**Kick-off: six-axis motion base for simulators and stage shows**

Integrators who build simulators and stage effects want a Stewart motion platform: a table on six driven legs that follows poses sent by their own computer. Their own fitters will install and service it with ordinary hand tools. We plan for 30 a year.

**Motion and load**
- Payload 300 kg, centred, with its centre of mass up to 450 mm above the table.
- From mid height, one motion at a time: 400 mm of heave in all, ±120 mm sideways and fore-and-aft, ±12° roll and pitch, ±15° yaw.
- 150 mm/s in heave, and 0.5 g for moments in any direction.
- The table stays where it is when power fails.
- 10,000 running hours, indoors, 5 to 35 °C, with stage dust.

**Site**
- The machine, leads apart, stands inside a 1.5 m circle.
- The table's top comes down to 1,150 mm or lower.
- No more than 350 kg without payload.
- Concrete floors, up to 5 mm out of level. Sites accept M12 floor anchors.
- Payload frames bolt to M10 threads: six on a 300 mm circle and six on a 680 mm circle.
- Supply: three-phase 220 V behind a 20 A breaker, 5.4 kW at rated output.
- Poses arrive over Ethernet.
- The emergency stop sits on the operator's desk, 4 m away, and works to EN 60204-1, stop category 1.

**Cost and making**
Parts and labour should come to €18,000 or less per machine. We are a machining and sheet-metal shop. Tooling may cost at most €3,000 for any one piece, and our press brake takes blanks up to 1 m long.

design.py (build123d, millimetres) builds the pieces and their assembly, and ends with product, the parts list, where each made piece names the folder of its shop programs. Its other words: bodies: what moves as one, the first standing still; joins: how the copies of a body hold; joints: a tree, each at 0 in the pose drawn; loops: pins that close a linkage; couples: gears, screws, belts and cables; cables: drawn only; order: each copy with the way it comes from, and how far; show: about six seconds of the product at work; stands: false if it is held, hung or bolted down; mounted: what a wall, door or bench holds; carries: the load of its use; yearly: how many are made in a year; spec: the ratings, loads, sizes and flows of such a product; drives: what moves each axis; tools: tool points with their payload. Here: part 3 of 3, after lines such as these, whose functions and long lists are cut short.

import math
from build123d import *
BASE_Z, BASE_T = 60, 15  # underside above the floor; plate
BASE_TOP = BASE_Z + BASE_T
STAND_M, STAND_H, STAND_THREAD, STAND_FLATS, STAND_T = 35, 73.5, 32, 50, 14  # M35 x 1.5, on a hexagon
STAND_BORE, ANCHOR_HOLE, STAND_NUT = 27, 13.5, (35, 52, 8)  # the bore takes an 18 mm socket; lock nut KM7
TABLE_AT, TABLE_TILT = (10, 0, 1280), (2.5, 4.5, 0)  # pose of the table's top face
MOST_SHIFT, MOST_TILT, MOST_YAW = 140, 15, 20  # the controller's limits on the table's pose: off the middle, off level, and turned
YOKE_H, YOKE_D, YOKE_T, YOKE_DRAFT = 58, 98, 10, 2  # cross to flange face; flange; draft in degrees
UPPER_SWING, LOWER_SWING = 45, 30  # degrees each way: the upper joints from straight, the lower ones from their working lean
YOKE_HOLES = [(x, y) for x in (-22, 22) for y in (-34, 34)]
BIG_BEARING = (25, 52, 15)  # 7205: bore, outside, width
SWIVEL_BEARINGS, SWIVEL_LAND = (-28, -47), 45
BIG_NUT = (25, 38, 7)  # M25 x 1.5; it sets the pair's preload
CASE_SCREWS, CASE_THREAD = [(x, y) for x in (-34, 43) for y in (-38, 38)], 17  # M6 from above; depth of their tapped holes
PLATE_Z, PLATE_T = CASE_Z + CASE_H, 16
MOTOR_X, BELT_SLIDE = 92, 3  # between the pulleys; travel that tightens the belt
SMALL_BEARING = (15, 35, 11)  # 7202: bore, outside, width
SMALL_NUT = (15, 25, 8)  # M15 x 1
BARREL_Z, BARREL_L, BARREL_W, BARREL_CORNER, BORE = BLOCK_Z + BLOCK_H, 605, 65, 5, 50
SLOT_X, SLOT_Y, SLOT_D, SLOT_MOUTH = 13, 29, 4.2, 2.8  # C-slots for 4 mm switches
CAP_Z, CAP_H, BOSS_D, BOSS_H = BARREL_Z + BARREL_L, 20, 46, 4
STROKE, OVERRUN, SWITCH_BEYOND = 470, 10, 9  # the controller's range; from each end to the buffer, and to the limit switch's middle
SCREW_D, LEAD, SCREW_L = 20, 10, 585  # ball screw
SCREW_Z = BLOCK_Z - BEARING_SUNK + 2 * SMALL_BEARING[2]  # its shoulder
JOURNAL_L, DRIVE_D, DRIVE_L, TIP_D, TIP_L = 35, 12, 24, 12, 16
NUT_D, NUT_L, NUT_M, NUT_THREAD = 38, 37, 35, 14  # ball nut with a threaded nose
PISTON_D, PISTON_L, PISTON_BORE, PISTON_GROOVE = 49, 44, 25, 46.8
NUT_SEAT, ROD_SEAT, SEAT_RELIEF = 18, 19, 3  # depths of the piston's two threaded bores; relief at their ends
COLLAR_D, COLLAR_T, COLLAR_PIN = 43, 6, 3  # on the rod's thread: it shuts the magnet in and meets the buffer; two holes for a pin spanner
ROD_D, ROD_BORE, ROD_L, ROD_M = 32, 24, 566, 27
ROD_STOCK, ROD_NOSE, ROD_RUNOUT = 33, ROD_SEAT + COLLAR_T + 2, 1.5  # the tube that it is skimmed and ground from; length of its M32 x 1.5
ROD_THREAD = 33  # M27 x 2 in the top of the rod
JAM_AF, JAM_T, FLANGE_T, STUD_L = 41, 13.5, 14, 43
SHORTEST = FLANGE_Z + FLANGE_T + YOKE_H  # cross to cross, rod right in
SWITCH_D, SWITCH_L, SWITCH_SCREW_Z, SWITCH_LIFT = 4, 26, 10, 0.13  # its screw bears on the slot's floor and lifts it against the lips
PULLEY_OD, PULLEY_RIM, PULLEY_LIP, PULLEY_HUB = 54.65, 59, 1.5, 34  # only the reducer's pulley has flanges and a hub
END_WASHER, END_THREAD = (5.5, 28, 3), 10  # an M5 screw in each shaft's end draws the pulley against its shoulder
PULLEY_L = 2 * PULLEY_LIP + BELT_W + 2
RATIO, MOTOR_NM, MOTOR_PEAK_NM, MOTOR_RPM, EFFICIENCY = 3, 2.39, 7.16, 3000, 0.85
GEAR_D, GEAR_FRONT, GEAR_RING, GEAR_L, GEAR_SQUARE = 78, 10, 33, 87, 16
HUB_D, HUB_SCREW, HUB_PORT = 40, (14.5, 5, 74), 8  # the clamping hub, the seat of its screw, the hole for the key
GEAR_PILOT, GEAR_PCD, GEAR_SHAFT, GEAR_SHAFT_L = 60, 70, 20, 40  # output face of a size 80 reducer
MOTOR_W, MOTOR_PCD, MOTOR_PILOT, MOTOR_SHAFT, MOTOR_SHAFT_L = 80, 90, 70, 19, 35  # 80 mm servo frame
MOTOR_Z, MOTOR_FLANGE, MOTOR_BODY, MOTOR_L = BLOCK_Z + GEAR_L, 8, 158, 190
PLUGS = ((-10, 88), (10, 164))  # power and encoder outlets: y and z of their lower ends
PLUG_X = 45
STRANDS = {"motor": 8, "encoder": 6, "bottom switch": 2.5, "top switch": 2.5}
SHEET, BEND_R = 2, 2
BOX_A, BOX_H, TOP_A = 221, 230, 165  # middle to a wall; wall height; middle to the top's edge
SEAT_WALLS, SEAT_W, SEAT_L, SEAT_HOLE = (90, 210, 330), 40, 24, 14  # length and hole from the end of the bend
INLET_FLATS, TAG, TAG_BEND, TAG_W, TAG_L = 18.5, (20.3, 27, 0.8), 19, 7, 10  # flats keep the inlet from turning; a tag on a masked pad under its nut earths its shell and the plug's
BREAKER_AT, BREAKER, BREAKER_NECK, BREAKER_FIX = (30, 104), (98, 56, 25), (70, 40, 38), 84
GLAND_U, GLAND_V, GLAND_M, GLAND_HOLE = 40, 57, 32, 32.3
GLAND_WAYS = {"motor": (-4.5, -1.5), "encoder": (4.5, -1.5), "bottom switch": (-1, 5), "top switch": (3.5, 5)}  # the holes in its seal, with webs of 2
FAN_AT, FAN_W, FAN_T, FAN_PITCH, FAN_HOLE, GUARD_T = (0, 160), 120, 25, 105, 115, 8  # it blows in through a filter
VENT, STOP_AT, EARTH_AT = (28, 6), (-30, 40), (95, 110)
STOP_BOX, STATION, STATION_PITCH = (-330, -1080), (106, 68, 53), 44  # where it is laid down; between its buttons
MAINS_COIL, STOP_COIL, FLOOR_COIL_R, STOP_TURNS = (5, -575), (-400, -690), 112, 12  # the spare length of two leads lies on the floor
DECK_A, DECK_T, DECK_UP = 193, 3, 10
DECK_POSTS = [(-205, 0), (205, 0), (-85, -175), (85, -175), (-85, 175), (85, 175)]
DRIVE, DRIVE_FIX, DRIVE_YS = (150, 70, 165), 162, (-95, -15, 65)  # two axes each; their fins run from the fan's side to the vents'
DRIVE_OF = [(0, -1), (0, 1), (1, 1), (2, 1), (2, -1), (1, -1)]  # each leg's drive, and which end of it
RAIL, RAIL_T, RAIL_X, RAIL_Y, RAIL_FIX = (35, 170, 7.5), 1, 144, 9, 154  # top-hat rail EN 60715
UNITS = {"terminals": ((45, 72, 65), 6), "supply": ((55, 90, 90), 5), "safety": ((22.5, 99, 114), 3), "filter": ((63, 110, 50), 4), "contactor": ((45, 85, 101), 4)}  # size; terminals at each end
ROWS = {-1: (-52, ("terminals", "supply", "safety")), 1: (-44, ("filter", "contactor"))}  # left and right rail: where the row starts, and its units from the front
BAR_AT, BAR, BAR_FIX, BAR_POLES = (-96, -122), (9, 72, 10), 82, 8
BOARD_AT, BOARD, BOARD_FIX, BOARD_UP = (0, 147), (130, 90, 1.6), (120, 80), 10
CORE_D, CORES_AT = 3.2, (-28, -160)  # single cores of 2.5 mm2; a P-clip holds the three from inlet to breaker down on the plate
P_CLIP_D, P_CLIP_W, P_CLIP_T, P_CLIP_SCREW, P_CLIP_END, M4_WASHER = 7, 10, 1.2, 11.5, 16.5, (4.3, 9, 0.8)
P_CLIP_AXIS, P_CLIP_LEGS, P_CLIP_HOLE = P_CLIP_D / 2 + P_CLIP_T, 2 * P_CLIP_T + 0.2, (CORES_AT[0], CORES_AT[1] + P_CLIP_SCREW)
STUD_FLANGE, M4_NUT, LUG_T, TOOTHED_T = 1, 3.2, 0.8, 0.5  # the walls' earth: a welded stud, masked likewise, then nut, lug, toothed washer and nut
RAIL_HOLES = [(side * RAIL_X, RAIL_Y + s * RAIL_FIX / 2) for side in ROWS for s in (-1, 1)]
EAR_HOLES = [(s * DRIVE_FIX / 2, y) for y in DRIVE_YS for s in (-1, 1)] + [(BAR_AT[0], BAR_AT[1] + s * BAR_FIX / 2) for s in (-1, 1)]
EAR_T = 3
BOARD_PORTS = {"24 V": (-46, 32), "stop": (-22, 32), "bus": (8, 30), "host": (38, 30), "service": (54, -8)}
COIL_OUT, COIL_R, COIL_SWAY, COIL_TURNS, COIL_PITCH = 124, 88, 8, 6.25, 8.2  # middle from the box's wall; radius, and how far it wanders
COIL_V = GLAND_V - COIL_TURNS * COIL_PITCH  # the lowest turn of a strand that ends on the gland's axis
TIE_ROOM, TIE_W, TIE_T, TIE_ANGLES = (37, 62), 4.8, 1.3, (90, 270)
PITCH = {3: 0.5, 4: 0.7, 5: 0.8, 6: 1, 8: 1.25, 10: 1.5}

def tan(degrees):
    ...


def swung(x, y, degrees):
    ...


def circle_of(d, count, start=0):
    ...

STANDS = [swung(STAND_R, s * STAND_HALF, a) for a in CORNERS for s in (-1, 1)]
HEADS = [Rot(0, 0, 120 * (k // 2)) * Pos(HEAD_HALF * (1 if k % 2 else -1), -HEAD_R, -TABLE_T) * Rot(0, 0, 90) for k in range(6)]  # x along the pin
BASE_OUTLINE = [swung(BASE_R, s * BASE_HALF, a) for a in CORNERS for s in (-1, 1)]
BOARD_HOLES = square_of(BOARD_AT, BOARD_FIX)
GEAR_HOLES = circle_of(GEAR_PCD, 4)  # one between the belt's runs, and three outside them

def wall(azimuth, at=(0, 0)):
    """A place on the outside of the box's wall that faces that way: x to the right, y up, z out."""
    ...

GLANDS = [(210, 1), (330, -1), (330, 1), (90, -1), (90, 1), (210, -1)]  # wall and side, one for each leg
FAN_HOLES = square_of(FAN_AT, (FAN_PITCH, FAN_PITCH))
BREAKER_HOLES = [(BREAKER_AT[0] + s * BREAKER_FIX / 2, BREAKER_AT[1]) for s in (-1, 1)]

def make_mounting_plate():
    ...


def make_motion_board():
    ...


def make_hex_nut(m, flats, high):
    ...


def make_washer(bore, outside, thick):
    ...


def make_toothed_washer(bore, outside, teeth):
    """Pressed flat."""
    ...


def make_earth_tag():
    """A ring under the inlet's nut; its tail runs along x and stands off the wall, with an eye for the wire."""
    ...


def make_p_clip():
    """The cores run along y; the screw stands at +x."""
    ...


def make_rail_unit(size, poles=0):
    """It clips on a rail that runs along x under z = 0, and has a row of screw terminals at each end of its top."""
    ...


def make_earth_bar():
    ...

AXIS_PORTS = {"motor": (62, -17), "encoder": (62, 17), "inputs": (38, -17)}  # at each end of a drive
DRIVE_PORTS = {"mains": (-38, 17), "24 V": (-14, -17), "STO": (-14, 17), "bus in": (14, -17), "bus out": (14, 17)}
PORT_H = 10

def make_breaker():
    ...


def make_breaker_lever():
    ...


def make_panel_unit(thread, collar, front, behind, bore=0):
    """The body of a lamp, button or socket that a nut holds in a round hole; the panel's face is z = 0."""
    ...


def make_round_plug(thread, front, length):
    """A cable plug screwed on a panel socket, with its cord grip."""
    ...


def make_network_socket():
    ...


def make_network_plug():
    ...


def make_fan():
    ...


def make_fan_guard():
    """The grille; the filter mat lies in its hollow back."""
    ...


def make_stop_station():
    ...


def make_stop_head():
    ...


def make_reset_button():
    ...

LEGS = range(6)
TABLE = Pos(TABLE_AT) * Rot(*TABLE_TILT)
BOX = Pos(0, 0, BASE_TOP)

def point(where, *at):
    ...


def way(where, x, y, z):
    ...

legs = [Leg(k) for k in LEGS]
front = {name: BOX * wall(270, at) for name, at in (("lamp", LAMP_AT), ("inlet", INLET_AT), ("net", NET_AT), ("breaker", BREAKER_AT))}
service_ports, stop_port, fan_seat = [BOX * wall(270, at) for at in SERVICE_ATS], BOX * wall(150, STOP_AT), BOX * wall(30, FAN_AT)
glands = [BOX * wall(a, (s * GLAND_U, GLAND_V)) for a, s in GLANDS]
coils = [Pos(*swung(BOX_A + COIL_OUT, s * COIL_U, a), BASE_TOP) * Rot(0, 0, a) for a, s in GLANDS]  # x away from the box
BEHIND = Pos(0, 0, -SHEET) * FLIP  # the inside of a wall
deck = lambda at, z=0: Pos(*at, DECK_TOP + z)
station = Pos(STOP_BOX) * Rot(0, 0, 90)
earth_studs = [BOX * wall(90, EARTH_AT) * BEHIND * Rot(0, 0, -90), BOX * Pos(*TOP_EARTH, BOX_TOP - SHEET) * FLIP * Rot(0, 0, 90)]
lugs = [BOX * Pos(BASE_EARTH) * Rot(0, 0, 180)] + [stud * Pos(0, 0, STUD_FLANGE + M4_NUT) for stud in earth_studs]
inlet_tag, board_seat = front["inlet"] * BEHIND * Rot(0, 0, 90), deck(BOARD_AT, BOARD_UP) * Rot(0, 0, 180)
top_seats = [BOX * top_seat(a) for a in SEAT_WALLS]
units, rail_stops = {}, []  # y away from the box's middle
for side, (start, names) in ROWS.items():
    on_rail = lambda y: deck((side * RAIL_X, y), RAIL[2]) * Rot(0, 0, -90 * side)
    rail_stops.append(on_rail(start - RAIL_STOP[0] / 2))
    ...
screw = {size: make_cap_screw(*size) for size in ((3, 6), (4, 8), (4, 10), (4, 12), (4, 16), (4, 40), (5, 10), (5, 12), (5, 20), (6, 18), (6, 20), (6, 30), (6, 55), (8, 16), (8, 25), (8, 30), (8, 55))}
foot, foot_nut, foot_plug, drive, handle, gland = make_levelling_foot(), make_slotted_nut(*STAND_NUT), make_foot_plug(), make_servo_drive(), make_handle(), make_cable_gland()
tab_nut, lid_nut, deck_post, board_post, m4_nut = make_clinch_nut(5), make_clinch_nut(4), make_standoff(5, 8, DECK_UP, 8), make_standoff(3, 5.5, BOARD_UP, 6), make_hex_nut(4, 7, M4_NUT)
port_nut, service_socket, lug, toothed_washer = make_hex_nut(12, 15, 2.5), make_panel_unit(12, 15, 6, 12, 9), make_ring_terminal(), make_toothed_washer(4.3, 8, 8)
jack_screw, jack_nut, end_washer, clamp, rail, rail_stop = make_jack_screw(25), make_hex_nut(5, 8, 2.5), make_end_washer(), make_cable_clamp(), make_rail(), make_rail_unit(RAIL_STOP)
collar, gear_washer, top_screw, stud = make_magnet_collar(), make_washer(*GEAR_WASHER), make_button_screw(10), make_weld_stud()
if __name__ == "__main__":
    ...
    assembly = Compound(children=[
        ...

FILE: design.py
        inlet_tag * make_earth_tag(),  # Inlet earth tag-1
        inlet_tag * Pos(0, 0, TAG[2]) * make_toothed_washer(*TAG[:2], 16),  # Inlet washer-1
        inlet_tag * Pos(0, 0, TAG[2] + TOOTHED_T) * make_hex_nut(20, 24, 3),  # Inlet nut-1
        front["inlet"] * make_round_plug(20, 13, 48),  # Mains plug-1
        *[at * service_socket for at in service_ports],  # Service socket
        stop_port * make_panel_unit(12, 15, 10, 12, 9),  # Stop socket-1
        *[at * BEHIND * port_nut for at in (*service_ports, stop_port)],  # Port nut
        stop_port * make_round_plug(12, 10, 36),  # Stop plug-1
        station * make_stop_station(),  # Stop station-1
        station * Pos(-STATION_PITCH / 2, 0, STATION[2]) * make_stop_head(),  # Stop button-1
        station * Pos(STATION_PITCH / 2, 0, STATION[2]) * make_reset_button(),  # Reset button-1
        front["net"] * make_network_socket(),  # Network socket-1
        front["net"] * make_network_plug(),  # Network plug-1
        front["breaker"] * make_breaker(),  # Breaker-1
        front["breaker"] * make_breaker_lever(),  # Breaker lever-1
        *[BOX * wall(270, p) * BEHIND * screw[4, 10] for p in BREAKER_HOLES],  # Breaker screw
        fan_seat * BEHIND * make_fan(),  # Fan-1
        fan_seat * make_fan_guard(),  # Fan guard-1
        *[BOX * wall(30, p) * Pos(0, 0, GUARD_T) * screw[4, 40] for p in FAN_HOLES],  # Fan screw
        *[BOX * wall(30, p) * BEHIND * Pos(0, 0, FAN_T) * m4_nut for p in FAN_HOLES],  # Fan nut
        *[at * stud for at in earth_studs],  # Earth stud
        *[at * lug for at in lugs],  # Earth lug
        *[at * Pos(0, 0, LUG_T) * toothed_washer for at in lugs],  # Earth washer
        lugs[0] * Pos(0, 0, LUG_T + TOOTHED_T) * screw[4, 10],  # Earth screw-1
        *[at * Pos(0, 0, z) * m4_nut for at in lugs[1:] for z in (-M4_NUT, LUG_T + TOOTHED_T)],  # Earth nut
        *[BOX * Pos(p) * deck_post for p in DECK_POSTS],  # Plate standoff
        deck((0, 0), -DECK_T) * make_mounting_plate(),  # Mounting plate-1
        *[deck(p) * screw[5, 10] for p in DECK_POSTS],  # Plate screw
        *[deck((0, y)) * drive for y in DRIVE_YS],  # Servo drive
        deck(BAR_AT) * make_earth_bar(),  # Earth bar-1
        *[deck(p, EAR_T) * screw[4, 8] for p in EAR_HOLES],  # Module screw
        *[deck((side * RAIL_X, RAIL_Y)) * rail for side in ROWS],  # Mounting rail
        *[deck(p, RAIL_T) * screw[4, 8] for p in RAIL_HOLES],  # Rail screw
        *[at * rail_stop for at in rail_stops],  # Rail end clamp
        units["terminals"] * make_rail_unit(*UNITS["terminals"]),  # Terminal block-1
        units["supply"] * make_rail_unit(*UNITS["supply"]),  # Power supply-1
        units["safety"] * make_rail_unit(*UNITS["safety"]),  # Safety relay-1
        units["filter"] * make_rail_unit(*UNITS["filter"]),  # Mains filter-1
        units["contactor"] * make_rail_unit(*UNITS["contactor"]),  # Contactor-1
        *[deck(p) * board_post for p in BOARD_HOLES],  # Board standoff
        deck(CORES_AT) * Rot(0, 0, 90) * make_p_clip(),  # Mains clip-1
        deck(P_CLIP_HOLE, P_CLIP_LEGS) * make_washer(*M4_WASHER),  # Clip washer-1
        deck(P_CLIP_HOLE, P_CLIP_LEGS + M4_WASHER[2]) * screw[4, 8],  # Clip screw-1
        board_seat * make_motion_board(),  # Motion board-1
        *[deck(p, BOARD_UP + BOARD[2]) * screw[3, 6] for p in BOARD_HOLES],  # Board screw
    ])


# ================================================================ the product
def of(name, k=0, each=1, *which):
    """Names of the copies that leg k has of a piece: all, or those picked."""
    return [f"{name}-{k * each + i + 1}" for i in which or range(each)]


def one(name, k=0, each=1, i=0):
    return of(name, k, each, i)[0]


def xyz(v):
    return [round(c, 5) for c in v]


def thread(male, d, pitch, start, end):
    return {"male": male, "d": d, "pitch": pitch, "from": [0, 0, start] if isinstance(start, (int, float)) else list(start), "to": [0, 0, end] if isinstance(end, (int, float)) else list(end)}


def tapped(m, places, z0, z1):
    return [thread(False, m, PITCH[m], (*p, z0), (*p, z1)) for p in places]


def made(name, material, finish, **more):
    return {name: {"folder": name.lower().replace(" ", "_"), "material": material, "finish": finish, **more}}


def bought(name, what, material, finish, grams, *threads, **more):
    return {name: {"bought": what, "material": material, "finish": finish, "grams": grams, **({"threads": list(threads)} if threads else {}), **more}}


def standard(what, *names, finish="blackened steel"):
    return {name: {"bought": what, "finish": finish} for name in names}


ALU, BLACK, BLACK_ALU = "aluminium 6061-T6", "#161618 paint", "#1b1b1e anodised aluminium"
MOTOR = "AC servo motor, 80 frame, 220 V 750 W 4.2 A, 2.39 N m, 7.16 N m peak, 3000 rpm, with 24 V holding brake of 3.2 N m and 23-bit absolute encoder"
REDUCER = "planetary reducer, size 80, ratio 3, 60 N m, with clamping input hub"
BALL_SCREW = "ball screw 20 x 10 with a screw-in nut M35 x 1.5, thread 585 long, 14 kN, ends machined"
SWIVEL_BEARING, SCREW_BEARING = "angular contact ball bearing 7205 B 2RS, 25 x 52 x 15", "angular contact ball bearing 7202 B 2RS, 15 x 35 x 11"
LAMP, BREAKER_UNIT = "signal lamp 22 mm, LED, 230 V AC, green", "circuit breaker C20, 3 poles, 400 V 20 A, for panel mounting"
STOP = "remote emergency stop station, 40 mm head, 2 NC, with a reset button and a gland"
POWER_PAIR, ENCODER_PAIR, LIMIT_PAIR = [f"keyed in-line connector pair with latch, {rating}" for rating in ("6 poles, 6.35 pitch, 600 V 15 A", "9 poles, 3 A", "4 poles, 3 A")]
pulley_thread = lambda bore: thread(False, 5, 0.8, (0, -bore / 2, PULLEY_L / 2), (0, -PULLEY_OD / 2, PULLEY_L / 2))
end_thread = lambda z: thread(False, 5, 0.8, z, z + END_THREAD)
pieces = {
    **made("Base plate", "mild steel S235", BLACK, threads=[thread(False, STAND_M, 1.5, (*p, 0), (*p, BASE_T)) for p in STANDS]),
    **made("Table", ALU, "#3a3c3d anodised aluminium"), **made("Rating plate", "aluminium 5052-H32", "aluminium"),
    **made("Yoke", "ductile iron", BLACK), **made("Cable clamp", ALU, BLACK_ALU),
    **made("Levelling foot", "steel C45", "blackened steel", threads=[thread(True, STAND_M, 1.5, STAND_H - STAND_THREAD, STAND_H)]),
    **made("Swivel housing", "steel C45", "blackened steel"), **made("Swivel spindle", "alloy steel 42CrMo4", "blackened steel"),
    **made("Belt case", ALU, BLACK_ALU), **made("Belt cover", ALU, BLACK_ALU), **made("Belt plate", ALU, BLACK_ALU), **made("Bearing block", ALU, BLACK_ALU), **made("Front cap", ALU, BLACK_ALU),
    **made("Barrel", "aluminium 6063-T6", "aluminium"), **made("Guide key", "steel C45", "bright steel"),
    **made("Piston", ALU, "grey anodised aluminium", threads=[thread(False, NUT_M, 1.5, 0, NUT_SEAT), thread(False, ROD_D, 1.5, PISTON_L, PISTON_L - ROD_SEAT)]),
    **made("Magnet collar", ALU, "aluminium", threads=[thread(False, ROD_D, 1.5, 0, COLLAR_T)]),
    **made("Rod", "steel C45", "chrome", threads=[thread(True, ROD_D, 1.5, 0, ROD_NOSE - ROD_RUNOUT), thread(False, ROD_M, 2, ROD_L, ROD_L - ROD_THREAD)]),
    **made("Rod flange", "steel C45", "zinc steel", threads=[thread(True, ROD_M, 2, -STUD_L, -4)]),
    **made("Rod bush", "phosphor bronze", "bronze"), **made("Tip bush", "acetal (POM)", "white plastic"), **made("Buffer ring", "TPU", "#d9a441 plastic"), **made("Nut buffer", "TPU", "#d9a441 plastic"),
    **made("Box front", "steel DC01", BLACK), **made("Box back", "steel DC01", BLACK), **made("Box top", "steel DC01", BLACK),
    **made("Lid", "acrylic", "clear"), **made("Handle", "stainless steel 304", "polished stainless steel"),
    **made("Mounting plate", "galvanised steel DX51D", "zinc steel"), **made("Motion board", "FR4", "green plastic"),
    **standard("ISO4762 M8x16", "Yoke screw"), **standard("ISO4762 M8x25", "Swivel screw"), **standard("ISO4762 M8x30", "Cap screw"), **standard("ISO4762 M8x55", "Block screw"),
    **standard("ISO4762 M6x55", "Cover screw"), **standard("ISO4762 M6x30", "Case screw"), **standard("ISO4762 M6x20", "Motor screw"), **standard("ISO4017 M5x25", "Jack screw"), **standard("ISO4035 M5", "Jack nut"),
    **standard("ISO4762 M6x18", "Reducer screw"), **standard("ISO7089 M6", "Reducer washer"), **standard("ISO7089 M4", "Clip washer", finish="zinc steel"), **standard("ISO7380 M5x10", "Top screw"),
    **standard("ISO4762 M5x20", "Clamp screw"), **standard("ISO4762 M5x12", "Pulley screw", "Box screw"), **standard("ISO4762 M5x10", "Plate screw", finish="zinc steel"),
    **standard("ISO4762 M4x10", "Lid screw", "Breaker screw", "Earth screw", finish="zinc steel"), **standard("ISO4762 M4x8", "Module screw", "Rail screw", "Clip screw", finish="zinc steel"), **standard("ISO4762 M4x40", "Fan screw"), **standard("ISO4762 M4x16", "Hub screw"),
    **standard("ISO4762 M3x6", "Guide key screw", "Board screw", finish="zinc steel"), **standard("ISO4762 M4x12", "Handle screw", finish="zinc steel"),
    **standard("ISO4026 M5x6", "Piston set screw", "Pulley set screw"), **standard("ISO4026 M2x5", "Switch screw"), **standard("ISO2338 5x16", "Case dowel", finish="bright steel"),
    **standard("ISO4032 M4", "Fan nut", "Earth nut", finish="zinc steel"),
    **standard("CLINCH M5", "Tab clinch nut", finish="zinc steel"), **standard("CLINCH M4", "Lid clinch nut", finish="zinc steel"),
    **bought("Foot nut", "slotted lock nut KM7, M35 x 1.5", "steel", "blackened steel", 65, thread(False, STAND_M, 1.5, 0, STAND_NUT[2])), **bought("Foot plug", "flat push-in plug for a 27 mm bore", "ldpe", "black plastic", 2),
    **bought("Swivel bearing outer ring", SWIVEL_BEARING, "bearing steel 100Cr6", "ground steel", 95), **bought("Swivel bearing inner ring", SWIVEL_BEARING, "bearing steel 100Cr6", "ground steel", 40),
    **bought("Screw bearing outer ring", SCREW_BEARING, "bearing steel 100Cr6", "ground steel", 33), **bought("Screw bearing inner ring", SCREW_BEARING, "bearing steel 100Cr6", "ground steel", 14),
    **bought("Swivel lock nut", "self-locking slotted nut M25 x 1.5", "steel", "blackened steel", 28, thread(False, 25, 1.5, 0, BIG_NUT[2])),
    **bought("Screw lock nut", "self-locking slotted nut M15 x 1", "steel", "blackened steel", 16, thread(False, 15, 1, 0, SMALL_NUT[2])),
    **bought("Rod lock nut", "thin hexagon nut M27 x 2, 41 across flats", "steel", "blackened steel", 90, thread(False, ROD_M, 2, 0, JAM_T)),
    **bought("Cross", "forged universal joint cross 27 x 81.8, series 1310, case-hardened and ground", "case-hardened steel", "blackened steel", 310),
    **bought("Needle cup", "universal joint needle bearing, series 1310, sealed cup with a thrust floor, 16.7 x 27 x 16, 14 kN", "case-hardened steel", "blackened steel", 42),
    **bought("Cup circlip", "bore circlip for a 27 mm needle cup, series 1310, from the graded set 1.45 to 1.65", "spring steel", "blackened spring steel", 2, flexible=True),
    **bought("Tip circlip", "shaft circlip DIN 471 12 x 1, groove 11.5 x 1.1", "spring steel", "blackened spring steel", 0.5, flexible=True),
    **bought("Ball screw", BALL_SCREW, "bearing steel", "bright steel", 1400, thread(True, SCREW_D, LEAD, 0, SCREW_L), thread(True, 15, 1, -JOURNAL_L, -2 * SMALL_BEARING[2] + 1), end_thread(-JOURNAL_L - DRIVE_L)),
    **bought("Ball nut", BALL_SCREW, "bearing steel", "grey steel", 290, thread(False, SCREW_D, LEAD, 0, NUT_L + NUT_THREAD), thread(True, NUT_M, 1.5, NUT_L, NUT_L + NUT_THREAD)),
    **bought("Guide strip", "PTFE guide tape 15 x 1.55, cut to length", "PTFE", "brown plastic", 9, flexible=True),

    **bought("Ring magnet", "ring magnet 42 x 36 x 4, magnetised along, neodymium N35H, 1.2 T", "neodymium", "nickel", 11),
    **bought("Wiper", "rod wiper 32 x 40 x 6, NBR in a steel case", "rubber NBR", "#23284a rubber", 8),
    **bought("Grease nipple", "flush grease nipple M6, DIN 3405", "zinc steel", "zinc steel", 1, thread(True, 6, 1, 0, -5)),
    **bought("Bearing shim", "shim ring 25 x 35 x 0.5, steel, DIN 988", "steel", "bright steel", 2), **bought("Breather", "sintered bronze breather plug M5", "brass", "brass", 2, thread(True, 5, 0.8, 0, -5)),
    **bought("Limit switch", "magnetic cylinder switch for a 4 mm C-slot, 24 V 0.1 A, switches at 3 mT", "pa6", "black plastic", 1, thread(False, 2, 0.4, (0, -3.2, SWITCH_SCREW_Z), (0, SWITCH_D / 2, SWITCH_SCREW_Z))),
    **bought("Screw pulley", "timing pulley HTD 8M, 22 teeth, 20 mm belt, bore 12, keyway, without hub or flanges", "steel C45", "blackened steel", 370, pulley_thread(DRIVE_D)),
    **bought("Reducer pulley", "timing pulley HTD 8M, 22 teeth, 20 mm belt, bore 20, keyway, flanged, with hub", "steel C45", "blackened steel", 400, pulley_thread(GEAR_SHAFT)),
    **bought("Pulley washer", "shaft end washer 5.5 x 28 x 3", "steel", "blackened steel", 14),
    **bought("Screw key", "parallel key DIN6885 A 4 x 4 x 20, steel C45", "steel C45", "bright steel", 3), **bought("Reducer key", "parallel key DIN6885 A 6 x 6 x 28, steel C45", "steel C45", "bright steel", 8),
    **bought("Timing belt", "high-torque timing belt round-tooth 8 mm, 20 wide, endless, 360 long, 45 teeth", "rubber", "black rubber", 40, flexible=True),
    **bought("Reducer flange", REDUCER, "steel", BLACK, 560, *tapped(6, GEAR_HOLES, 0, GEAR_FRONT)),
    **bought("Reducer adapter", REDUCER, "aluminium", BLACK, 480, *tapped(6, circle_of(MOTOR_PCD, 4, 45), GEAR_L, GEAR_L - 15)),
    **bought("Reducer ring gear", REDUCER, "steel", "bright steel", 450), **bought("Reducer output", REDUCER, "steel", "ground steel", 360, end_thread(-GEAR_SHAFT_L)),
    **bought("Reducer input", REDUCER, "steel", "ground steel", 300, thread(False, 4, 0.7, (HUB_SCREW[0], -0.75, HUB_SCREW[2]), (HUB_SCREW[0], -13, HUB_SCREW[2]))),
    **bought("Hub plug", "push-in plug for an 8 mm hole", "ldpe", "black plastic", 0.3), **bought("Cable tie", "white cable tie, 4.8 wide, drawn round a coil", "pa66", "natural white nylon", 1.5, flexible=True),
    **bought("Motor flange", MOTOR, "aluminium", "aluminium", 200), **bought("Motor stator", MOTOR, "aluminium", BLACK, 2350), **bought("Motor rotor", MOTOR, "steel", "ground steel", 850),
    **bought("Power socket", POWER_PAIR, "pa66", "natural white nylon", 3), **bought("Power plug", POWER_PAIR, "pa66", "natural white nylon", 3),
    **bought("Encoder socket", ENCODER_PAIR, "pa66", "natural white nylon", 4), **bought("Encoder plug", ENCODER_PAIR, "pa66", "natural white nylon", 4),
    **bought("Limit socket", LIMIT_PAIR, "pa66", "natural white nylon", 1), **bought("Limit plug", LIMIT_PAIR, "pa66", "natural white nylon", 1),
    **bought("Servo drive", "two-axis EtherCAT servo amplifier, 3 x 220 V, each axis 750 W, 5.5 A, 16 A peak, with brake outputs, safe torque off, braking resistor and its own cooling", "aluminium", "dark grey plastic", 2000),
    **bought("Mounting rail", "top-hat rail 35 x 7.5, EN 60715, cut to 170", "galvanised steel", "zinc steel", 60), **bought("Rail end clamp", "snap-on end clamp for a 35 mm top-hat rail", "pa66", "grey plastic", 7),
    **bought("Contactor", "contactor for a 35 mm rail, 3 poles and a mirror contact, 400 V 32 A, coil 24 V DC", "pa6", "light grey plastic", 530),
    **bought("Safety relay", "two-channel safety relay for a 35 mm rail, 24 V, with monitored reset and delayed contacts", "pa6", "yellow plastic", 190),
    **bought("Mains filter", "three-phase mains filter for a 35 mm rail, 500 V 25 A, with covered terminals", "pa6", "black plastic", 450),
    **bought("Terminal block", "row of 6 terminals for a 35 mm rail, 400 V, 4 mm2: L1, L2, L3 and PE with four clamps each, and two with a fuse of 3.15 A", "pa6", "grey plastic", 130),
    **bought("Power supply", "switching power supply for a 35 mm rail, 230 V to 24 V 5 A, 55 x 90 x 90", "pc", "dark grey plastic", 400),
    **bought("Earth bar", "protective earth terminal bar, 8 ways, 10 mm2", "brass", "brass", 40),
    **bought("Breaker", BREAKER_UNIT, "pa6", "#dcd8cc plastic", 260, *tapped(4, [(-BREAKER_FIX / 2, 0), (BREAKER_FIX / 2, 0)], 0, 10)), **bought("Breaker lever", BREAKER_UNIT, "pa6", "#2f6fb5 plastic", 4),
    **bought("Lamp body", LAMP, "pa6", "black plastic", 14, thread(True, 22, 1.5, 0, -27)), **bought("Lamp lens", LAMP, "pc", "#20e060 plastic", 4),
    **bought("Lamp nut", "panel nut M22 x 1.5", "pa6", "black plastic", 2, thread(False, 22, 1.5, 0, 4)),
    **bought("Mains inlet", "keyed round panel inlet, 20 mm with two flats, 4 pins, 500 V 25 A", "zinc", "nickel", 25, thread(True, 20, 1, 0, -15), thread(True, 20, 1, 3, 13)),
    **bought("Inlet nut", "panel nut M20 x 1", "brass", "nickel", 4, thread(False, 20, 1, 0, 3)),
    **bought("Inlet earth tag", "earth tag M20, tinned brass, with a solder eye", "brass", "tinned brass", 2), **bought("Inlet washer", "toothed lock washer for a 20 mm panel connector", "spring steel", "zinc steel", 1),
    **bought("Mains clip", "nylon P-clip 7 mm, 10 wide, M4, black", "pa6", "black plastic", 0.7, flexible=True),
    **bought("Mains plug", "keyed round cable plug, 20 mm, 4 shrouded socket contacts, 500 V 25 A, with cord grip", "zinc", "dark grey paint", 45, thread(False, 20, 1, 4, 13)),
    **bought("Service socket", "keyed push-pull panel socket, 12 mm, 4 pins", "zinc", "nickel", 7, thread(True, 12, 1, 0, -11)),
    **bought("Stop socket", "keyed round panel socket, 12 mm, 6 pins, 125 V 3 A", "zinc", "nickel", 8, thread(True, 12, 1, 0, -11), thread(True, 12, 1, 3, 10)),
    **bought("Port nut", "hex lock nut M12x1, 15 across flats, 2.5 high", "brass", "nickel", 2, thread(False, 12, 1, 0, 2.5)),
    **bought("Stop plug", "keyed round cable plug, 12 mm, 6 contacts, with cord grip", "zinc", "nickel", 14, thread(False, 12, 1, 4, 10)),
    **bought("Stop station", STOP, "abs", "yellow plastic", 190), **bought("Stop button", STOP, "pa6", "red plastic", 28), **bought("Reset button", STOP, "pa6", "#2f6fb5 plastic", 12),
    **bought("Network socket", "snap-in RJ45 panel coupler, shielded", "pc", "nickel", 12), **bought("Network plug", "RJ45 plug with boot", "pc", "black plastic", 3),
    **bought("Fan", "axial fan 120 x 120 x 25 with ribbed corners for through screws, 24 V 3.8 W, 135 m3/h", "pbt, glass-filled", "black plastic", 172), **bought("Fan guard", "finger guard with dust filter, size 120", "abs", "black plastic", 40),
    **bought("Cable gland", "cable gland M32 x 1.5 with a seal for four cables of 8, 6, 2.5 and 2.5, nylon", "pa6", "black plastic", 32, thread(True, GLAND_M, 1.5, 0, -9)),
    **bought("Gland nut", "gland locknut M32 x 1.5, nylon", "pa6", "black plastic", 5.5, thread(False, GLAND_M, 1.5, 0, 7)),
    **bought("Earth lug", "ring terminal M4, 4 mm2", "copper", "yellow plastic", 2), **bought("Earth washer", "toothed lock washer DIN 6797 A 4.3", "spring steel", "zinc steel", 0.1),
    **bought("Earth stud", "weld stud M4 x 12, ISO 13918 PT, steel 4.8, copper plated", "mild steel S235", "copper plated steel", 1, thread(True, 4, 0.7, STUD_FLANGE, 12)),
    **bought("Plate standoff", "brass pillar M5, 10 high, with an 8 mm stud", "brass", "brass", 5, thread(True, 5, 0.8, 0, -8), thread(False, 5, 0.8, DECK_UP, DECK_UP - 8)),
    **bought("Board standoff", "brass pillar M3, 10 high, with a 6 mm stud", "brass", "brass", 2, thread(True, 3, 0.5, 0, -6), thread(False, 3, 0.5, BOARD_UP, BOARD_UP - 6)),
}


def put(names, where=None, direction=(0, 0, 1), travel=60, **more):
    """A step of the order: the copies come from that direction of a place."""
    step = {"put": [names] if isinstance(names, str) else names, **more}
    return step if where is None else {**step, "from": xyz(way(where, *direction)), "travel": travel}


def group(name, steps, *how):
    return [{"group": name, "steps": steps}] + ([put("@" + name, *how)] if how else [])


def hinge(name, on, moves, where, axis, swing=None, bent=0):
    return {"name": name, "type": "hinge", "on": on, "moves": moves, "at": xyz(where.position), "axis": xyz(way(where, *axis)), **({"range": [round(-swing - bent, 1), round(swing - bent, 1)]} if swing else {})}


def from_the_table(joint):
    """The same joint, counted the other way along its leg."""
    return {**joint, "on": joint["moves"], "moves": joint["on"], "axis": [-c for c in joint["axis"]]}


def tilt_on(name, yoke, other):
    """A yoke goes over its cross before the cups are in. The way off: it slides along the pin, tilts round the eye that is now deep on its trunnion, and is drawn away."""
    slide, tilt, pivot, creep = 15, 29, (22, 0, 19), 0.1
    at = yoke * Rot(0, 0, 180 if point(yoke.inverse() * other, 0, 0, -YOKE_H).X > 0 else 0)  # away from the side that the joint is bent to
    return put(name, turn={"at": xyz(point(at, 0, 0, -slide / tan(1))), "axis": xyz(way(at, *Y)), "angle": -1}, at=xyz(point(at, *pivot)), lead=round(360 * creep / (tilt - 1), 3),
               path=[xyz(way(at, *move)) for move in ((0, -creep, 0), (20, 0, 0), (18, 0, -6), (25, 0, -45))])


X, Y, Z, BACK, WORLD = (1, 0, 0), (0, 1, 0), (0, 0, 1), (0, 0, -1), Location()
THRUST, PEAK_THRUST = [round(torque * RATIO * EFFICIENCY * 2 * math.pi / (LEAD / 1000), -2) for torque in (MOTOR_NM, MOTOR_PEAK_NM)]  # N
# The controller takes poses, not leg lengths. It refuses any beyond MOST_SHIFT, MOST_TILT and MOST_YAW, a leg's stroke or a joint's swing, which keeps it far from the fold of the linkage at 90 degrees of yaw.
# Within all of these together a leg bears 1.7 kN of the rated load, and 4.5 kN for moments at 0.6 g; with the load's middle 500 above the table, 2.7 and 6.7 kN. The brake holds 6 kN.
SPEED = round(MOTOR_RPM / 60 / RATIO * LEAD)  # mm/s
bodies, joins, joints, loops, couples, drives = {"base": [], "table": ["Table-1"]}, [], [], [], [], []
# Every screw and thread of the legs and joints goes in with thread locker. The cross joints are built on the bench under a press, and go on and come off whole, by their yokes' screws.
swivel_steps, leg_steps, table_screws = [], [], []
for k, leg in enumerate(legs):
    n, at = k + 1, leg.barrel
    swivel, low, barrel_body, rod_body, top, screw_body, gear_body, rotor_body = [f"{part} {n}" for part in ("swivel", "lower cross", "barrel", "rod", "upper cross", "screw", "reducer", "rotor")]
    mine = lambda *names: [one(name, k) for name in names]
    yoke_set = lambda i: of("Yoke", k, 4, i) + of("Needle cup", k, 8, 2 * i, 2 * i + 1) + of("Cup circlip", k, 8, 2 * i, 2 * i + 1) + yoke_screws(i)
    yoke_screws = lambda i: of("Yoke screw", k, 16, *range(4 * i, 4 * i + 4))
    bodies["table"] += yoke_set(3)
    bodies[swivel] = mine("Swivel spindle", "Swivel lock nut") + of("Swivel bearing inner ring", k, 2) + yoke_set(0)
    bodies[low], bodies[top] = of("Cross", k, 2, 0), of("Cross", k, 2, 1)
    pairs = [mine(f"{lead} socket", f"{lead} plug") for lead in ("Power", "Encoder", "Limit")]
    bodies[barrel_body] = mine("Barrel", "Belt case", "Belt cover", "Belt plate", "Bearing block", "Breather", "Jack screw", "Jack nut", "Bearing shim", "Guide key", "Grease nipple", "Nut buffer", "Buffer ring", "Front cap", "Rod bush", "Wiper",
                               "Timing belt", "Reducer flange", "Reducer ring gear", "Reducer adapter", "Hub plug", "Motor flange", "Motor stator", "Cable clamp") + sum(pairs, []) + yoke_set(1) + [
        copy for name, each in (("Case screw", 4), ("Cover screw", 2), ("Case dowel", 2), ("Block screw", 4), ("Screw bearing outer ring", 2), ("Guide key screw", 2), ("Limit switch", 2), ("Switch screw", 2), ("Cap screw", 4),
                                ("Reducer washer", 4), ("Reducer screw", 4), ("Motor screw", 4), ("Clamp screw", 2)) for copy in of(name, k, each)]
    pulley_fixings = lambda i: [one(name, k, 2, i) for name in ("Pulley set screw", "Pulley washer", "Pulley screw")]
    bodies[rod_body] = mine("Rod", "Ball nut", "Piston", "Guide strip", "Ring magnet", "Magnet collar", "Rod lock nut", "Rod flange") + of("Piston set screw", k, 2) + yoke_set(2)
    bodies[screw_body] = mine("Ball screw", "Screw lock nut", "Tip bush", "Tip circlip", "Screw pulley", "Screw key") + of("Screw bearing inner ring", k, 2) + pulley_fixings(0)
    bodies[gear_body] = mine("Reducer output", "Reducer pulley", "Reducer key") + pulley_fixings(1)
    bodies[rotor_body] = mine("Motor rotor", "Reducer input", "Hub screw")

    joins += [[copy, one("Yoke", k, 4, i // 2), how] for name, how in (("Needle cup", "press"), ("Cup circlip", "snap")) for i, copy in enumerate(of(name, k, 8))]
    joins += [[pin, one("Belt plate", k), "press"] for pin in of("Case dowel", k, 2)]
    joins += [[*mine("Rod bush", "Front cap"), "press"], [*mine("Wiper", "Front cap"), "press"], [*mine("Reducer input", "Motor rotor"), "clamp"], [*mine("Hub plug", "Reducer adapter"), "press"]]
    joins.append([*mine("Ring magnet", "Piston"), "glue"])

    chain = [hinge(f"swivel {n}", "base", swivel, leg.spindle, Z), hinge(f"lower pin {n}", swivel, low, leg.yokes[0], X, LOWER_SWING), hinge(f"lower lean {n}", low, barrel_body, leg.yokes[1], X, LOWER_SWING),
             {"name": f"leg {n}", "type": "slide", "on": barrel_body, "moves": rod_body, "at": xyz(point(at, 0, 0, CAP_Z)), "axis": xyz(way(at, *Z)), "range": [round(-leg.out, 1), round(STROKE - leg.out, 1)]},
             hinge(f"upper lean {n}", rod_body, top, leg.yokes[2], X, UPPER_SWING, leg.bent[0]), hinge(f"upper pin {n}", top, "table", leg.yokes[3], X, UPPER_SWING, leg.bent[1])]
    if k == 0:
        joints += chain
    else:  # each further leg closes its loop in the two bearings of its swivel, the one joint whose swing has no limit
        joints += [from_the_table(joint) for joint in chain[:0:-1]]
        loops += [{"between": [swivel, "base"], "at": xyz(point(leg.housing, 0, 0, z + BIG_BEARING[2] / 2)), "axis": list(Z)} for z in SWIVEL_BEARINGS]
    joints += [hinge(f"screw {n}", barrel_body, screw_body, at * Pos(0, 0, SCREW_Z), Z), hinge(f"reducer {n}", barrel_body, gear_body, leg.gear, Z), hinge(f"rotor {n}", barrel_body, rotor_body, leg.motor, Z)]
    couples += [{"follows": f"screw {n}", "drive": f"leg {n}", "ratio": -360 / LEAD, "between": mine("Ball screw", "Ball nut"), "unit": True},
                {"follows": f"reducer {n}", "drive": f"screw {n}", "between": mine("Reducer pulley", "Screw pulley"), "belt": one("Timing belt", k)},
                {"follows": f"rotor {n}", "drive": f"reducer {n}", "ratio": RATIO, "between": mine("Reducer input", "Reducer output"), "unit": True}]
    drives.append({"joint": f"leg {n}", "by": mine("Motor stator", "Motor rotor"), "rated": THRUST, "peak": PEAK_THRUST, "speed": SPEED, "brake": True})

    bearing = lambda name, i: of(name + " outer ring", k, 2, i) + of(name + " inner ring", k, 2, i)
    cups = lambda i: [put(one(name, k, 8, j), leg.eyes[j], Z, 22) for j in (2 * i, 2 * i + 1) for name in ("Needle cup", "Cup circlip")]
    cross_joint = lambda i: [put(one("Cross", k, 2, i))] + [step for j in (2 * i, 2 * i + 1) for step in (tilt_on(one("Yoke", k, 4, j), leg.yokes[j], leg.yokes[j ^ 1]), *cups(j))]
    bolt_yoke = lambda i, travel=25: put(yoke_screws(i), leg.yokes[i], BACK, travel)
    swivel_steps += [*group(f"swivel {n}", [put(mine("Swivel housing")), put(bearing("Swivel bearing", 0), WORLD, Z, 25), put(bearing("Swivel bearing", 1), WORLD, BACK, 25)], WORLD, BACK, 40), put(of("Swivel screw", k, 6), WORLD, Z, 35),
                     *group(f"lower joint {n}", [*cross_joint(0), put(mine("Swivel spindle"), WORLD, BACK, 15), bolt_yoke(0), put(mine("Belt case"), at, Z, 15), bolt_yoke(1, 70)], WORLD, Z, 70),
                     put(mine("Swivel lock nut"), WORLD, BACK, 20)]
    leg_steps += group(f"cylinder {n}", [
        put(mine("Bearing block")), put(mine("Breather"), at, X, 15), *group(f"jack {n}", [put(mine("Jack screw")), put(mine("Jack nut"), at, (-1, 0, 0), 15)], at, X, 15),
        put(mine("Bearing shim"), at, BACK, 25), put(bearing("Screw bearing", 0), at, BACK, 30), put(bearing("Screw bearing", 1), at, BACK, 30), put(mine("Nut buffer"), at, Z, 20),
        put(mine("Ball screw", "Ball nut"), at, Z, 100), put(mine("Screw lock nut"), at, BACK, 50),
        *group(f"piston {n}", [put(mine("Piston")), put(mine("Guide strip"), in_place="wound"), put(mine("Ring magnet"), at, Z, 15)], at, Z, 400),
        put(mine("Tip bush"), at, Z, 25), put(mine("Tip circlip"), at, Z, 10), *group(f"plunger {n}", [put(mine("Rod")), put(mine("Magnet collar"), at, BACK, 35)], at, Z, 350),
        put(of("Piston set screw", k, 2), leg.tube, (0, -1, 0), 15),
        *group(f"tube {n}", [put(mine("Barrel")), put(mine("Guide key"), at, Z, 620), put(of("Guide key screw", k, 2), leg.tube, Y, 15), put(mine("Grease nipple"), leg.tube, Y, 15),
                             put(one("Limit switch", k, 2), at, BACK, 110), put(one("Limit switch", k, 2, 1), at, Z, 50), put(of("Switch screw", k, 2), leg.tube, (0, -1, 0), 10)], at, Z, 920),
        *group(f"plate {n}", [put(mine("Belt plate")), put(of("Case dowel", k, 2), at, BACK, 20)], at, BACK, 70), put(of("Block screw", k, 4), at, BACK, 70),
        put(mine("Buffer ring"), at, Z, 320),
        *group(f"cap {n}", [put(mine("Front cap")), put(mine("Rod bush"), at, BACK, 25), put(mine("Wiper"), at, Z, 15)], at, Z, 320), put(of("Cap screw", k, 4), at, Z, 40),
        *group(f"geared motor {n}", [put(mine("Reducer flange", "Reducer ring gear", "Reducer adapter", "Reducer output", "Reducer input")), put(mine("Motor flange", "Motor stator", "Motor rotor"), at, Z, 50),
                                     put(of("Motor screw", k, 4), at, Z, 30), put(mine("Hub screw"), at, Y, 55), put(mine("Hub plug"), at, Y, 10), put(mine("Reducer key"), leg.shafts[1], X, 10)], at, Z, 60),
        put(of("Reducer washer", k, 4), at, BACK, 60), put(of("Reducer screw", k, 4), at, BACK, 60),  # tightened once the jack screw has set the belt's tension
        put(mine("Screw key"), leg.shafts[0], X, 10), put(mine("Screw pulley", "Reducer pulley"), at, BACK, 45), put(of("Pulley washer", k, 2), at, BACK, 10), put(of("Pulley screw", k, 2), at, BACK, 20),
        *[put(one("Pulley set screw", k, 2, i), leg.shafts[i], Y, 25) for i in (0, 1)], put(mine("Timing belt"), in_place="threaded"),
        put(mine("Belt cover"), at, BACK, 50), put(of("Cover screw", k, 2), at, BACK, 70), *[put(pair, at, X, 30) for pair in pairs], put(mine("Cable clamp"), at, X, 15), put(of("Clamp screw", k, 2), at, X, 25),
        *group(f"rod end {n}", [put(mine("Rod flange")), put(mine("Rod lock nut"), at, BACK, 45)], at, Z, 40)], at, Z, 70)
    from_beside = lambda copy, where, p, z: put(copy, path=[xyz(way(where, 0, 0, z)), xyz(way(where, 0, 2 * p[1], 0))])
    leg_steps += [*[from_beside(copy, at, p, 35) for copy, p in zip(of("Case screw", k, 4), CASE_SCREWS)], *group(f"upper joint {n}", cross_joint(1), at, Z, 20),
                  *[from_beside(copy, leg.yokes[2], p, -25) for copy, p in zip(yoke_screws(2), YOKE_HOLES)]]
    table_screws += yoke_screws(3)

joins += [["Rating plate-1", "Base plate-1", "glue"], ["Network socket-1", "Box front-1", "snap"], ["Network plug-1", "Network socket-1", "snap"]]
joins += [["Box front-1", "Box back-1", "weld"]]  # TIG, dressed flush
joins += [[nut, "Box back-1" if a < 180 else "Box front-1", "press"] for a, nut in zip(SEAT_WALLS, of("Tab clinch nut", 0, 3))] + [[nut, "Box top-1", "press"] for nut in of("Lid clinch nut", 0, 4)]
RAIL_UNITS = [["Terminal block-1", "Power supply-1", "Safety relay-1", *of("Rail end clamp", 0, 2)], ["Mains filter-1", "Contactor-1", *of("Rail end clamp", 1, 2)]]
joins += [[unit, one("Mounting rail", i), "snap"] for i, row in enumerate(RAIL_UNITS) for unit in row] + [["Earth stud-1", "Box back-1", "weld"], ["Earth stud-2", "Box top-1", "weld"]]
joins += [[one("Foot plug", k), one("Levelling foot", k), "press"] for k in range(len(STANDS))]
COIL_TIES = of("Cable tie", 0, len(coils) * len(TIE_ANGLES))
joins += [[strap, "Base plate-1", "rests"] for strap in COIL_TIES]  # the coils lie on their ties
panel = front["lamp"]
EARTH_STACKS = [("Earth lug-1", "Earth washer-1", "Earth screw-1"), ("Earth nut-1", "Earth lug-2", "Earth washer-2", "Earth nut-2"), ("Earth nut-3", "Earth lug-3", "Earth washer-3", "Earth nut-4")]
earth_steps = [[put(copy, at, Z, 15) for copy in stack] for at, stack in zip(lugs, EARTH_STACKS)]
seat_nuts = [put(one("Tab clinch nut", i), at, BACK, 10) for i, at in enumerate(top_seats)]
top_steps = [put("Box top-1"), put("Earth stud-2", earth_studs[1], Z, 15), put(of("Lid clinch nut", 0, 4), WORLD, BACK, 10), *earth_steps[2]]
box_steps = [put("Box front-1"), *seat_nuts[1:], *group("back", [put("Box back-1"), seat_nuts[0], put("Earth stud-1", earth_studs[0], Z, 15)], WORLD, Y, 30),
             *[step for k in LEGS for step in (put(one("Cable gland", k), glands[k], Z, 15), put(one("Gland nut", k), path=[xyz(way(glands[k], 0, 0, -40)), [0, 0, -BOX_H]]))],
             put(["Lamp body-1", "Lamp lens-1"], panel, Z, 50), put(["Mains inlet-1", *of("Service socket", 0, 2), "Network socket-1"], panel, Z, 40),
             put("Inlet earth tag-1", panel, BACK, 25), put("Inlet washer-1", panel, BACK, 25), put(["Lamp nut-1", "Inlet nut-1", "Port nut-1", "Port nut-2"], panel, BACK, 50), put(["Breaker-1", "Breaker lever-1"], panel, Z, 50), put(of("Breaker screw", 0, 2), path=[[0, 50, 0], [0, 0, -BOX_H]]),
             put("Stop socket-1", stop_port, Z, 20), put("Port nut-3", path=[xyz(way(stop_port, 0, 0, -40)), [0, 0, -BOX_H]]), *earth_steps[1],
             put("Fan-1", fan_seat, BACK, 30), put("Fan guard-1", fan_seat, Z, 15), put(of("Fan screw", 0, 4), fan_seat, Z, 45), put(of("Fan nut", 0, 4), fan_seat, BACK, 15)]
deck_steps = [put("Mounting plate-1"), put(of("Board standoff", 0, 4), WORLD, Z, 15), put("Motion board-1", WORLD), put(of("Board screw", 0, 4), WORLD, Z, 15), put(of("Mounting rail", 0, 2), WORLD), put(of("Rail screw", 0, 4), WORLD, Z, 15),
              *[put(unit, WORLD, Z, 130) for row in RAIL_UNITS for unit in row], put("Earth bar-1", WORLD), put(of("Servo drive", 0, 3), WORLD), put(of("Module screw", 0, 8), WORLD, Z, 15)]
lid_steps = [put("Lid-1"), put(of("Handle", 0, 2), WORLD, Z, 20), put(of("Handle screw", 0, 4), WORLD, BACK, 20)]
base_steps = [put("Base plate-1"), *swivel_steps, put(of("Plate standoff", 0, 6), WORLD, Z, 15), *earth_steps[0], *group("electrics", deck_steps, WORLD), put(of("Plate screw", 0, 6), WORLD, Z, 15),
              *group("box", box_steps, WORLD, Z, 200), put(of("Box screw", 0, 6), WORLD, Z, 20), *[put(copy, WORLD, Z, 20) for copy in ("Mains clip-1", "Clip washer-1", "Clip screw-1")],  # now all leads are landed
              *group("top", top_steps, WORLD), *[put(one("Top screw", i), at, Z, 15) for i, at in enumerate(top_seats)],
              *group("lid", lid_steps, WORLD), put(of("Lid screw", 0, 4), WORLD, Z, 15),
              *[step for k in range(len(STANDS)) for step in group(f"foot {k + 1}", [put(one("Levelling foot", k)), put(one("Foot nut", k), WORLD, Z, 30)], WORLD, BACK, 25)], put("Rating plate-1", WORLD, Z, 20)]
order = [*group("base", base_steps, WORLD), *leg_steps, put("Table-1", TABLE, Z, 70), put(table_screws, TABLE, Z, 30), put(of("Foot plug", 0, len(STANDS)), WORLD, Z, 15),
         put(["Mains plug-1", "Network plug-1"], panel, Z, 30), put("Stop plug-1", stop_port, Z, 20), put(["Stop station-1", "Stop button-1", "Reset button-1"], WORLD), put(COIL_TIES, in_place="tied")]


def pose(x=0, y=0, z=0, roll=0, pitch=0, yaw=0, seconds=1.0):
    assert math.hypot(x, y) <= MOST_SHIFT and math.hypot(roll, pitch) <= MOST_TILT and abs(yaw) <= MOST_YAW
    table = Pos(x, y, TABLE_AT[2] + z) * Rot(roll, pitch, yaw)
    return {"move": {f"leg {k + 1}": round((point(table * HEADS[k], 0, 0, -YOKE_H) - leg.barrel.position).length - SHORTEST - leg.out, 1) for k, leg in enumerate(legs)}, "seconds": seconds}


# ================================================================ cables
def run(corners, d, body="base"):
    """Points along a lead that goes straight from corner to corner, with bends of three and a half diameters' radius."""
    corners = [Vector(c) for c in corners]
    ways = [(b - a).normalized() for a, b in zip(corners, corners[1:])]
    points = [(corners[0], ways[0])]
    for corner, before, after in zip(corners[1:], ways, ways[1:]):
        back = 3.5 * d * tan(before.get_angle(after) / 2)
        points += [(corner - before * back, before), (corner + after * back, after)]
    return [[body, xyz(p), xyz(w)] for p, w in points + [(corners[-1], ways[-1])]]


def cable(d, colour, *runs):
    return {"d": d, "finish": f"{colour} rubber", "through": [p for points in runs for p in points]}


def wire(d, colour, start, end, high):
    """Inside the box: from one terminal up to that height above the base, across, and down to the other. A terminal lists its way out."""
    above = lambda terminal: (terminal[-1].X, terminal[-1].Y, BASE_TOP + high)
    return cable(d, colour, run([*start, above(start), above(end), *end[::-1]], d))


def port(i, name, *beside):
    x, y = DRIVE_PORTS[name]
    return [point(deck((x, DRIVE_YS[i] + y), DRIVE[2] + PORT_H), *beside)]


def axis_port(k, name, beside=0):
    (i, end), (x, y) = DRIVE_OF[k], AXIS_PORTS[name]
    return [point(deck((end * x, DRIVE_YS[i] + y + beside), DRIVE[2] + PORT_H))]


def pole(name, i, end, beside=0):
    """Screw terminal i at the inner (-1) or outer (1) end of a unit on a rail."""
    (w, length, high), poles = UNITS[name]
    return [point(units[name], (i - (poles - 1) / 2) * w / poles, end * (length - 12) / 2 + beside, high - 6)]


def behind(where, x, y, deep, out=14):
    return [point(where, x, y, -deep), point(where, x, y, -deep - out)]


def coil(at, hand, radius, count=COIL_TURNS, low=COIL_V, pitch=COIL_PITCH):
    """The turns of one strand, from the lowest to the highest."""
    points = []
    for i in range(round(count * 8) + 1):
        turns = i / 8
        r, angle = radius + COIL_SWAY * math.cos(5 * math.pi * turns / count), -hand * 360 * turns
        outward = -COIL_SWAY * 2.5 / count * math.sin(5 * math.pi * turns / count)
        along = way(at, *swung(outward, -hand * r, angle), pitch / (2 * math.pi)).normalized()
        points.append(["base", xyz(point(at, *swung(r, 0, angle), low + pitch * turns)), xyz(along)])
    return points


# Supply rails and what hangs on them
# 3 x 220 V AC, 20 A from the site's isolator and residual current device: lead 4 x 2.5 mm2 (11 across), inlet, breaker, filter, contactor, terminals, then 4 x 2.5 mm2 (10 across) to each drive.
# All six motors at rated torque and speed take 5.4 kW, which is 19 A at a power factor of 0.75; the breaker's C curve passes the 3 s that the drives allow at their peak.
# Earth: inlet to the earth bar on the mounting plate, and from there a wire each to base, walls, top, the inlet's shell, filter, 24 V supply and terminals; each motor is earthed by a core of its cable.
# The lamp and the 24 V supply lie between two phases ahead of the contactor, behind two fuses of 3.15 A.
# 24 V DC, 5 A: three drives' logic and cooling (0.5 A each), six brakes (0.3 A each), motion board (0.2 A), safety relay with the contactor's coil (0.35 A), fan (0.16 A).
# Each axis of a drive feeds its motor and brake (4 x 0.75 + 2 x 0.34 mm2: 4.2 A, and the 12.6 A of a 3 s peak warm it by 5 K), and reads its encoder (shielded pairs) and its two limit switches.
# The stop button opens both channels of the safety relay. Its first contact tells the motion board to stop the legs. 0.3 s later its delayed contacts open both safe-torque-off inputs of every drive,
# which cuts the motors' torque and lets the brakes fall in, and drop the contactor. The reset button works only through the contactor's mirror contact, so a welded contactor prevents a start.
# The host's Ethernet goes to the motion board, and EtherCAT from there through the three drives. The two service sockets are the way in and out of the board's RS-485 line.
SLACK = (75, 0, -25), (75, 0, -25), (80, 0, -15), (85, 0, -20)  # how far each strand hangs out between leg and coil, so that the leg can lean and swivel
RISERS = 33, 33, 19, 19  # from the wall to where each strand goes up
CROSSING = [(220, 210, 210, 224), (216, 210, 228, 226), (216, 210, 222, 226), (218, 210, 220, 216), (216, 210, 226, 222), (236, 224, 226, 240)]  # height at which each strand crosses to its drive
cables = []
for k, leg in enumerate(legs):
    hand, body = GLANDS[k][1], f"barrel {k + 1}"
    for i, (name, d) in enumerate(STRANDS.items()):
        across, above = GLAND_WAYS[name]  # the strands lie in the coil as they do in the gland
        beside = -hand * across
        if i < 2:
            y, z = PLUGS[i]
            corners = [point(leg.barrel, *p) for p in ((MOTOR_X + PLUG_X, y, MOTOR_Z + z), (MOTOR_X + PLUG_X, y, MOTOR_Z + 10), (*leg.leads[name], MOTOR_Z - 28))]
        else:
            switch_at, y, z = leg.switches[i - 2], hand * (41 + 2 * i), BARREL_Z + 12 * i
            x = (leg.barrel.inverse() * switch_at).position.X
            corners = [point(switch_at, 0, 0, -SWITCH_L / 2)] + [point(leg.barrel, *p) for p in ((x, hand * SLOT_Y, z + 18), (x, y, z), (x + 14, y, z - 10), (MOTOR_X + 30, y, z - 10), (*leg.leads[name], z - 10))]
        corners.append(point(leg.barrel, *leg.leads[name], PLATE_Z - 2))
        turns = coil(coils[k], hand, COIL_R + beside, low=COIL_V + above)
        if i < 2:
            spare = run([point(coils[k], COIL_R + COIL_SWAY + beside, hand * u, COIL_V + above) for u in (60, 0)], d)[:1] + turns
        else:  # the switches' leads are shorter, and join the coil's last quarter turn from above
            spare = run([point(coils[k], COIL_R - COIL_SWAY + beside, hand * u, GLAND_V + above + u / 3) for u in (55, 0)], d)[:1] + turns[-3:]
        mouth = [point(glands[k], across, above, out) for out in (40, -RISERS[i])]
        terminal = axis_port(k, name) if i < 2 else axis_port(k, "inputs", 10 * i - 25)
        start, end = corners[-1], Vector(spare[0][1])
        loop = [["base", xyz((start + end) / 2 + way(leg.barrel, *SLACK[i])), xyz((end - start).normalized())]]
        cables.append(cable(d, "black", run(corners, d, body), loop, spare, wire(d, "black", mouth, terminal, CROSSING[k][i])["through"]))

terminals, supply, safety, mains_filter, contactor = [lambda *which, name=name: pole(name, *which) for name in UNITS]
earth = lambda i: [point(deck(BAR_AT), 0, (i - (BAR_POLES - 1) / 2) * BAR[1] / BAR_POLES, BAR[2] + 2)]
header = lambda name, beside=0: [point(board_seat * Pos(beside, 0), *BOARD_PORTS[name], BOARD[2])]
breaker = lambda i, side, out=14: behind(front["breaker"], side * (8 + 10 * i), 0, BREAKER_NECK[2], out)
inlet = lambda x, y, out: behind(front["inlet"], 4 * x, 4 * y, 16, out)
tag_eye = [point(inlet_tag, TAG_BEND + out, 0, TAG_L - 3) for out in (0, 14)]
fan = lambda y, out: behind(fan_seat, FAN_W / 2 - 1, y, SHEET + FAN_T, out)
barrel_of = lambda lug_at: [point(lug_at, 20, 0, 2.6), point(lug_at, 34, 0, 2.6)]
PHASES = {"brown": (-1, 1), "black": (1, 1), "grey": (1, -1)}  # the inlet's pins
for i, (colour, (y, z)) in enumerate(zip(PHASES, circle_of(P_CLIP_D - CORE_D, 3, -90))):  # inlet to breaker, through the clip
    from_wall = BOX_A + CORES_AT[1] + y
    cables.append(wire(CORE_D, colour, inlet(*PHASES[colour], from_wall - 16), breaker(i, -1, from_wall - BREAKER_NECK[2]), DECK_UP + DECK_T + P_CLIP_AXIS + z))
EARTHED = (inlet(-1, -1, 22), barrel_of(lugs[0]), tag_eye, terminals(3, 1), supply(2, 1), mains_filter(3, 1), barrel_of(lugs[2]), barrel_of(lugs[1])[:1])
INSIDE = [  # diameter, colour, from, to
    *[(CORE_D, colour, *ends) for i, colour in enumerate(PHASES) for ends in ((breaker(i, 1), mains_filter(i, 1)), (mains_filter(i, -1, 1.2), contactor(i, -1)), (contactor(i, 1), terminals(i, 1)))],
    *[(CORE_D, "green", earth(i), end) for i, end in enumerate(EARTHED)],
    *[(2, colour, *ends) for i, colour in enumerate(("brown", "black")) for ends in (
        (mains_filter(i, -1, -1.8), terminals(4 + i, -1)), (terminals(4 + i, 1, 1.2), supply(i, 1)), (terminals(4 + i, 1, -1.2), behind(front["lamp"], 10 * i - 5, 0, 42, 10)))],
    *[(10, "grey", terminals(1.4 * i, -1), port(i, "mains")) for i in range(len(DRIVE_YS))],
    (4, "red", supply(4, -1), header("24 V")), (4, "red", supply(1, -1), port(0, "24 V", -5, -5)), (4, "red", supply(0, -1), safety(0, 1)), (2, "red", supply(2, -1), fan(0, 10)), (2, "black", supply(3, -1), fan(-4, 16)),
    (3, "grey", safety(0, -1), header("stop")), (3, "grey", safety(2, 1), behind(stop_port, 0, 0, 12)), (3, "yellow", safety(2, -1), port(2, "STO", 5, 5)),
    (3, "grey", safety(1, -1), contactor(3, -1, 1.2)), (3, "grey", safety(1, 1), contactor(3.2, 1)),  # coil, and mirror contact
    (3, "grey", header("service", 1), behind(service_ports[0], 3, 0, 12)), (3, "grey", behind(service_ports[0], -3, 0, 12), behind(service_ports[1], 0, 0, 12)),
    (5, "white", header("host"), behind(front["net"], 0, 0, 30, 22)), (5, "white", header("bus"), port(0, "bus in", 0, 6)),
    *[link for i in (0, 1) for link in ((5, "white", port(i, "bus out"), port(i + 1, "bus in")), (4, "red", port(i, "24 V", -5, 5), port(i + 1, "24 V", -5, -5)), (3, "yellow", port(i, "STO", 5, 5), port(i + 1, "STO", 5, -5)))],
]
HEIGHTS = [182, 144, 234, 80, 140, 240, 76, 128, 250, 48, 38, 44, 94, 116, 200, 198, 142, 198, 114, 104, 192, 114, 122,
           224, 224, 224, 234, 244, 144, 240, 232, 234, 142, 230, 214, 244, 254, 128, 222, 228, 208, 206, 200, 206, 202, 208]  # above the base, so that the wires pass each other
cables += [wire(*link, high) for link, high in zip(INSIDE, HEIGHTS, strict=True)]

EDGE_Y = BASE_OUTLINE[0][1]  # the base's front edge
mains_coil, stop_coil = Pos(MAINS_COIL) * Rot(0, 0, 240), Pos(STOP_COIL)
stop_way = lambda out, high: point(stop_port, 0, high - BASE_TOP - STOP_AT[1], out)
cables += [
    cable(11, "black", run([point(mains_coil, FLOOR_COIL_R + COIL_SWAY, y, 5.6) for y in (200, 0)], 11)[:1], coil(mains_coil, 1, FLOOR_COIL_R, 3.25, 5.6, 11.5),
          run([(-42, EDGE_Y - 10, BASE_TOP + 5.6), (-35, -350, BASE_TOP + 5.6), point(front["inlet"], 0, 0, 84), point(front["inlet"], 0, 0, 48)], 11)),
    cable(5, "black", run([point(front["net"], 0, 0, 22), point(front["net"], 0, 0, 48), (55, -315, BASE_TOP + 2.6), (90, EDGE_Y - 15, BASE_TOP + 2.6), (130, EDGE_Y - 50, 2.6), (190, EDGE_Y - 110, 2.6)], 5)),
    cable(5, "black", run([point(stop_port, 0, 0, 36), point(stop_port, 0, 0, 56), stop_way(95, BASE_TOP + 2.6), stop_way(240, BASE_TOP + 2.6), stop_way(240, 2.6), stop_way(120, 2.6),
                           *[point(stop_coil, FLOOR_COIL_R + COIL_SWAY, y, 2.6) for y in (600, 100)]], 5),
          coil(stop_coil, 1, FLOOR_COIL_R, STOP_TURNS, 2.6, 5.5),
          run([point(stop_coil, FLOOR_COIL_R - COIL_SWAY, -90, 2.6 + 5.5 * STOP_TURNS), *[point(station, STATION[0] / 2 + out, 0, 14) for out in (100, 18)]], 5)),  # clear of the coil before it comes down
]


product = {
    "name": "Six-axis Stewart motion platform",
    "yearly": 30,
    "pieces": pieces, "bodies": bodies, "joins": joins, "joints": joints, "loops": loops, "couples": couples, "drives": drives, "cables": cables, "order": order,
    "tools": [{"on": "Table-1", "at": list(TABLE_AT), "payload_kg": 300}],
    "carries": [{"on": ["Table-1"], "newtons": 3000}],
    "stands": False, "mounted": of("Levelling foot", 0, len(STANDS)),  # it runs only when anchored: free-standing, it would tip at 0.5 g
    "show": [pose(z=-120), pose(z=170, seconds=1.8), pose(z=80, roll=MOST_TILT, y=-MOST_SHIFT), pose(z=60, pitch=-MOST_TILT, x=-MOST_SHIFT), pose(z=40, yaw=MOST_YAW),
             {"move": {f"leg {k + 1}": 0 for k in LEGS}, "seconds": 0.8}],
    "spec": {"grams": 300000, "volts": 220, "watts": 5400},
}
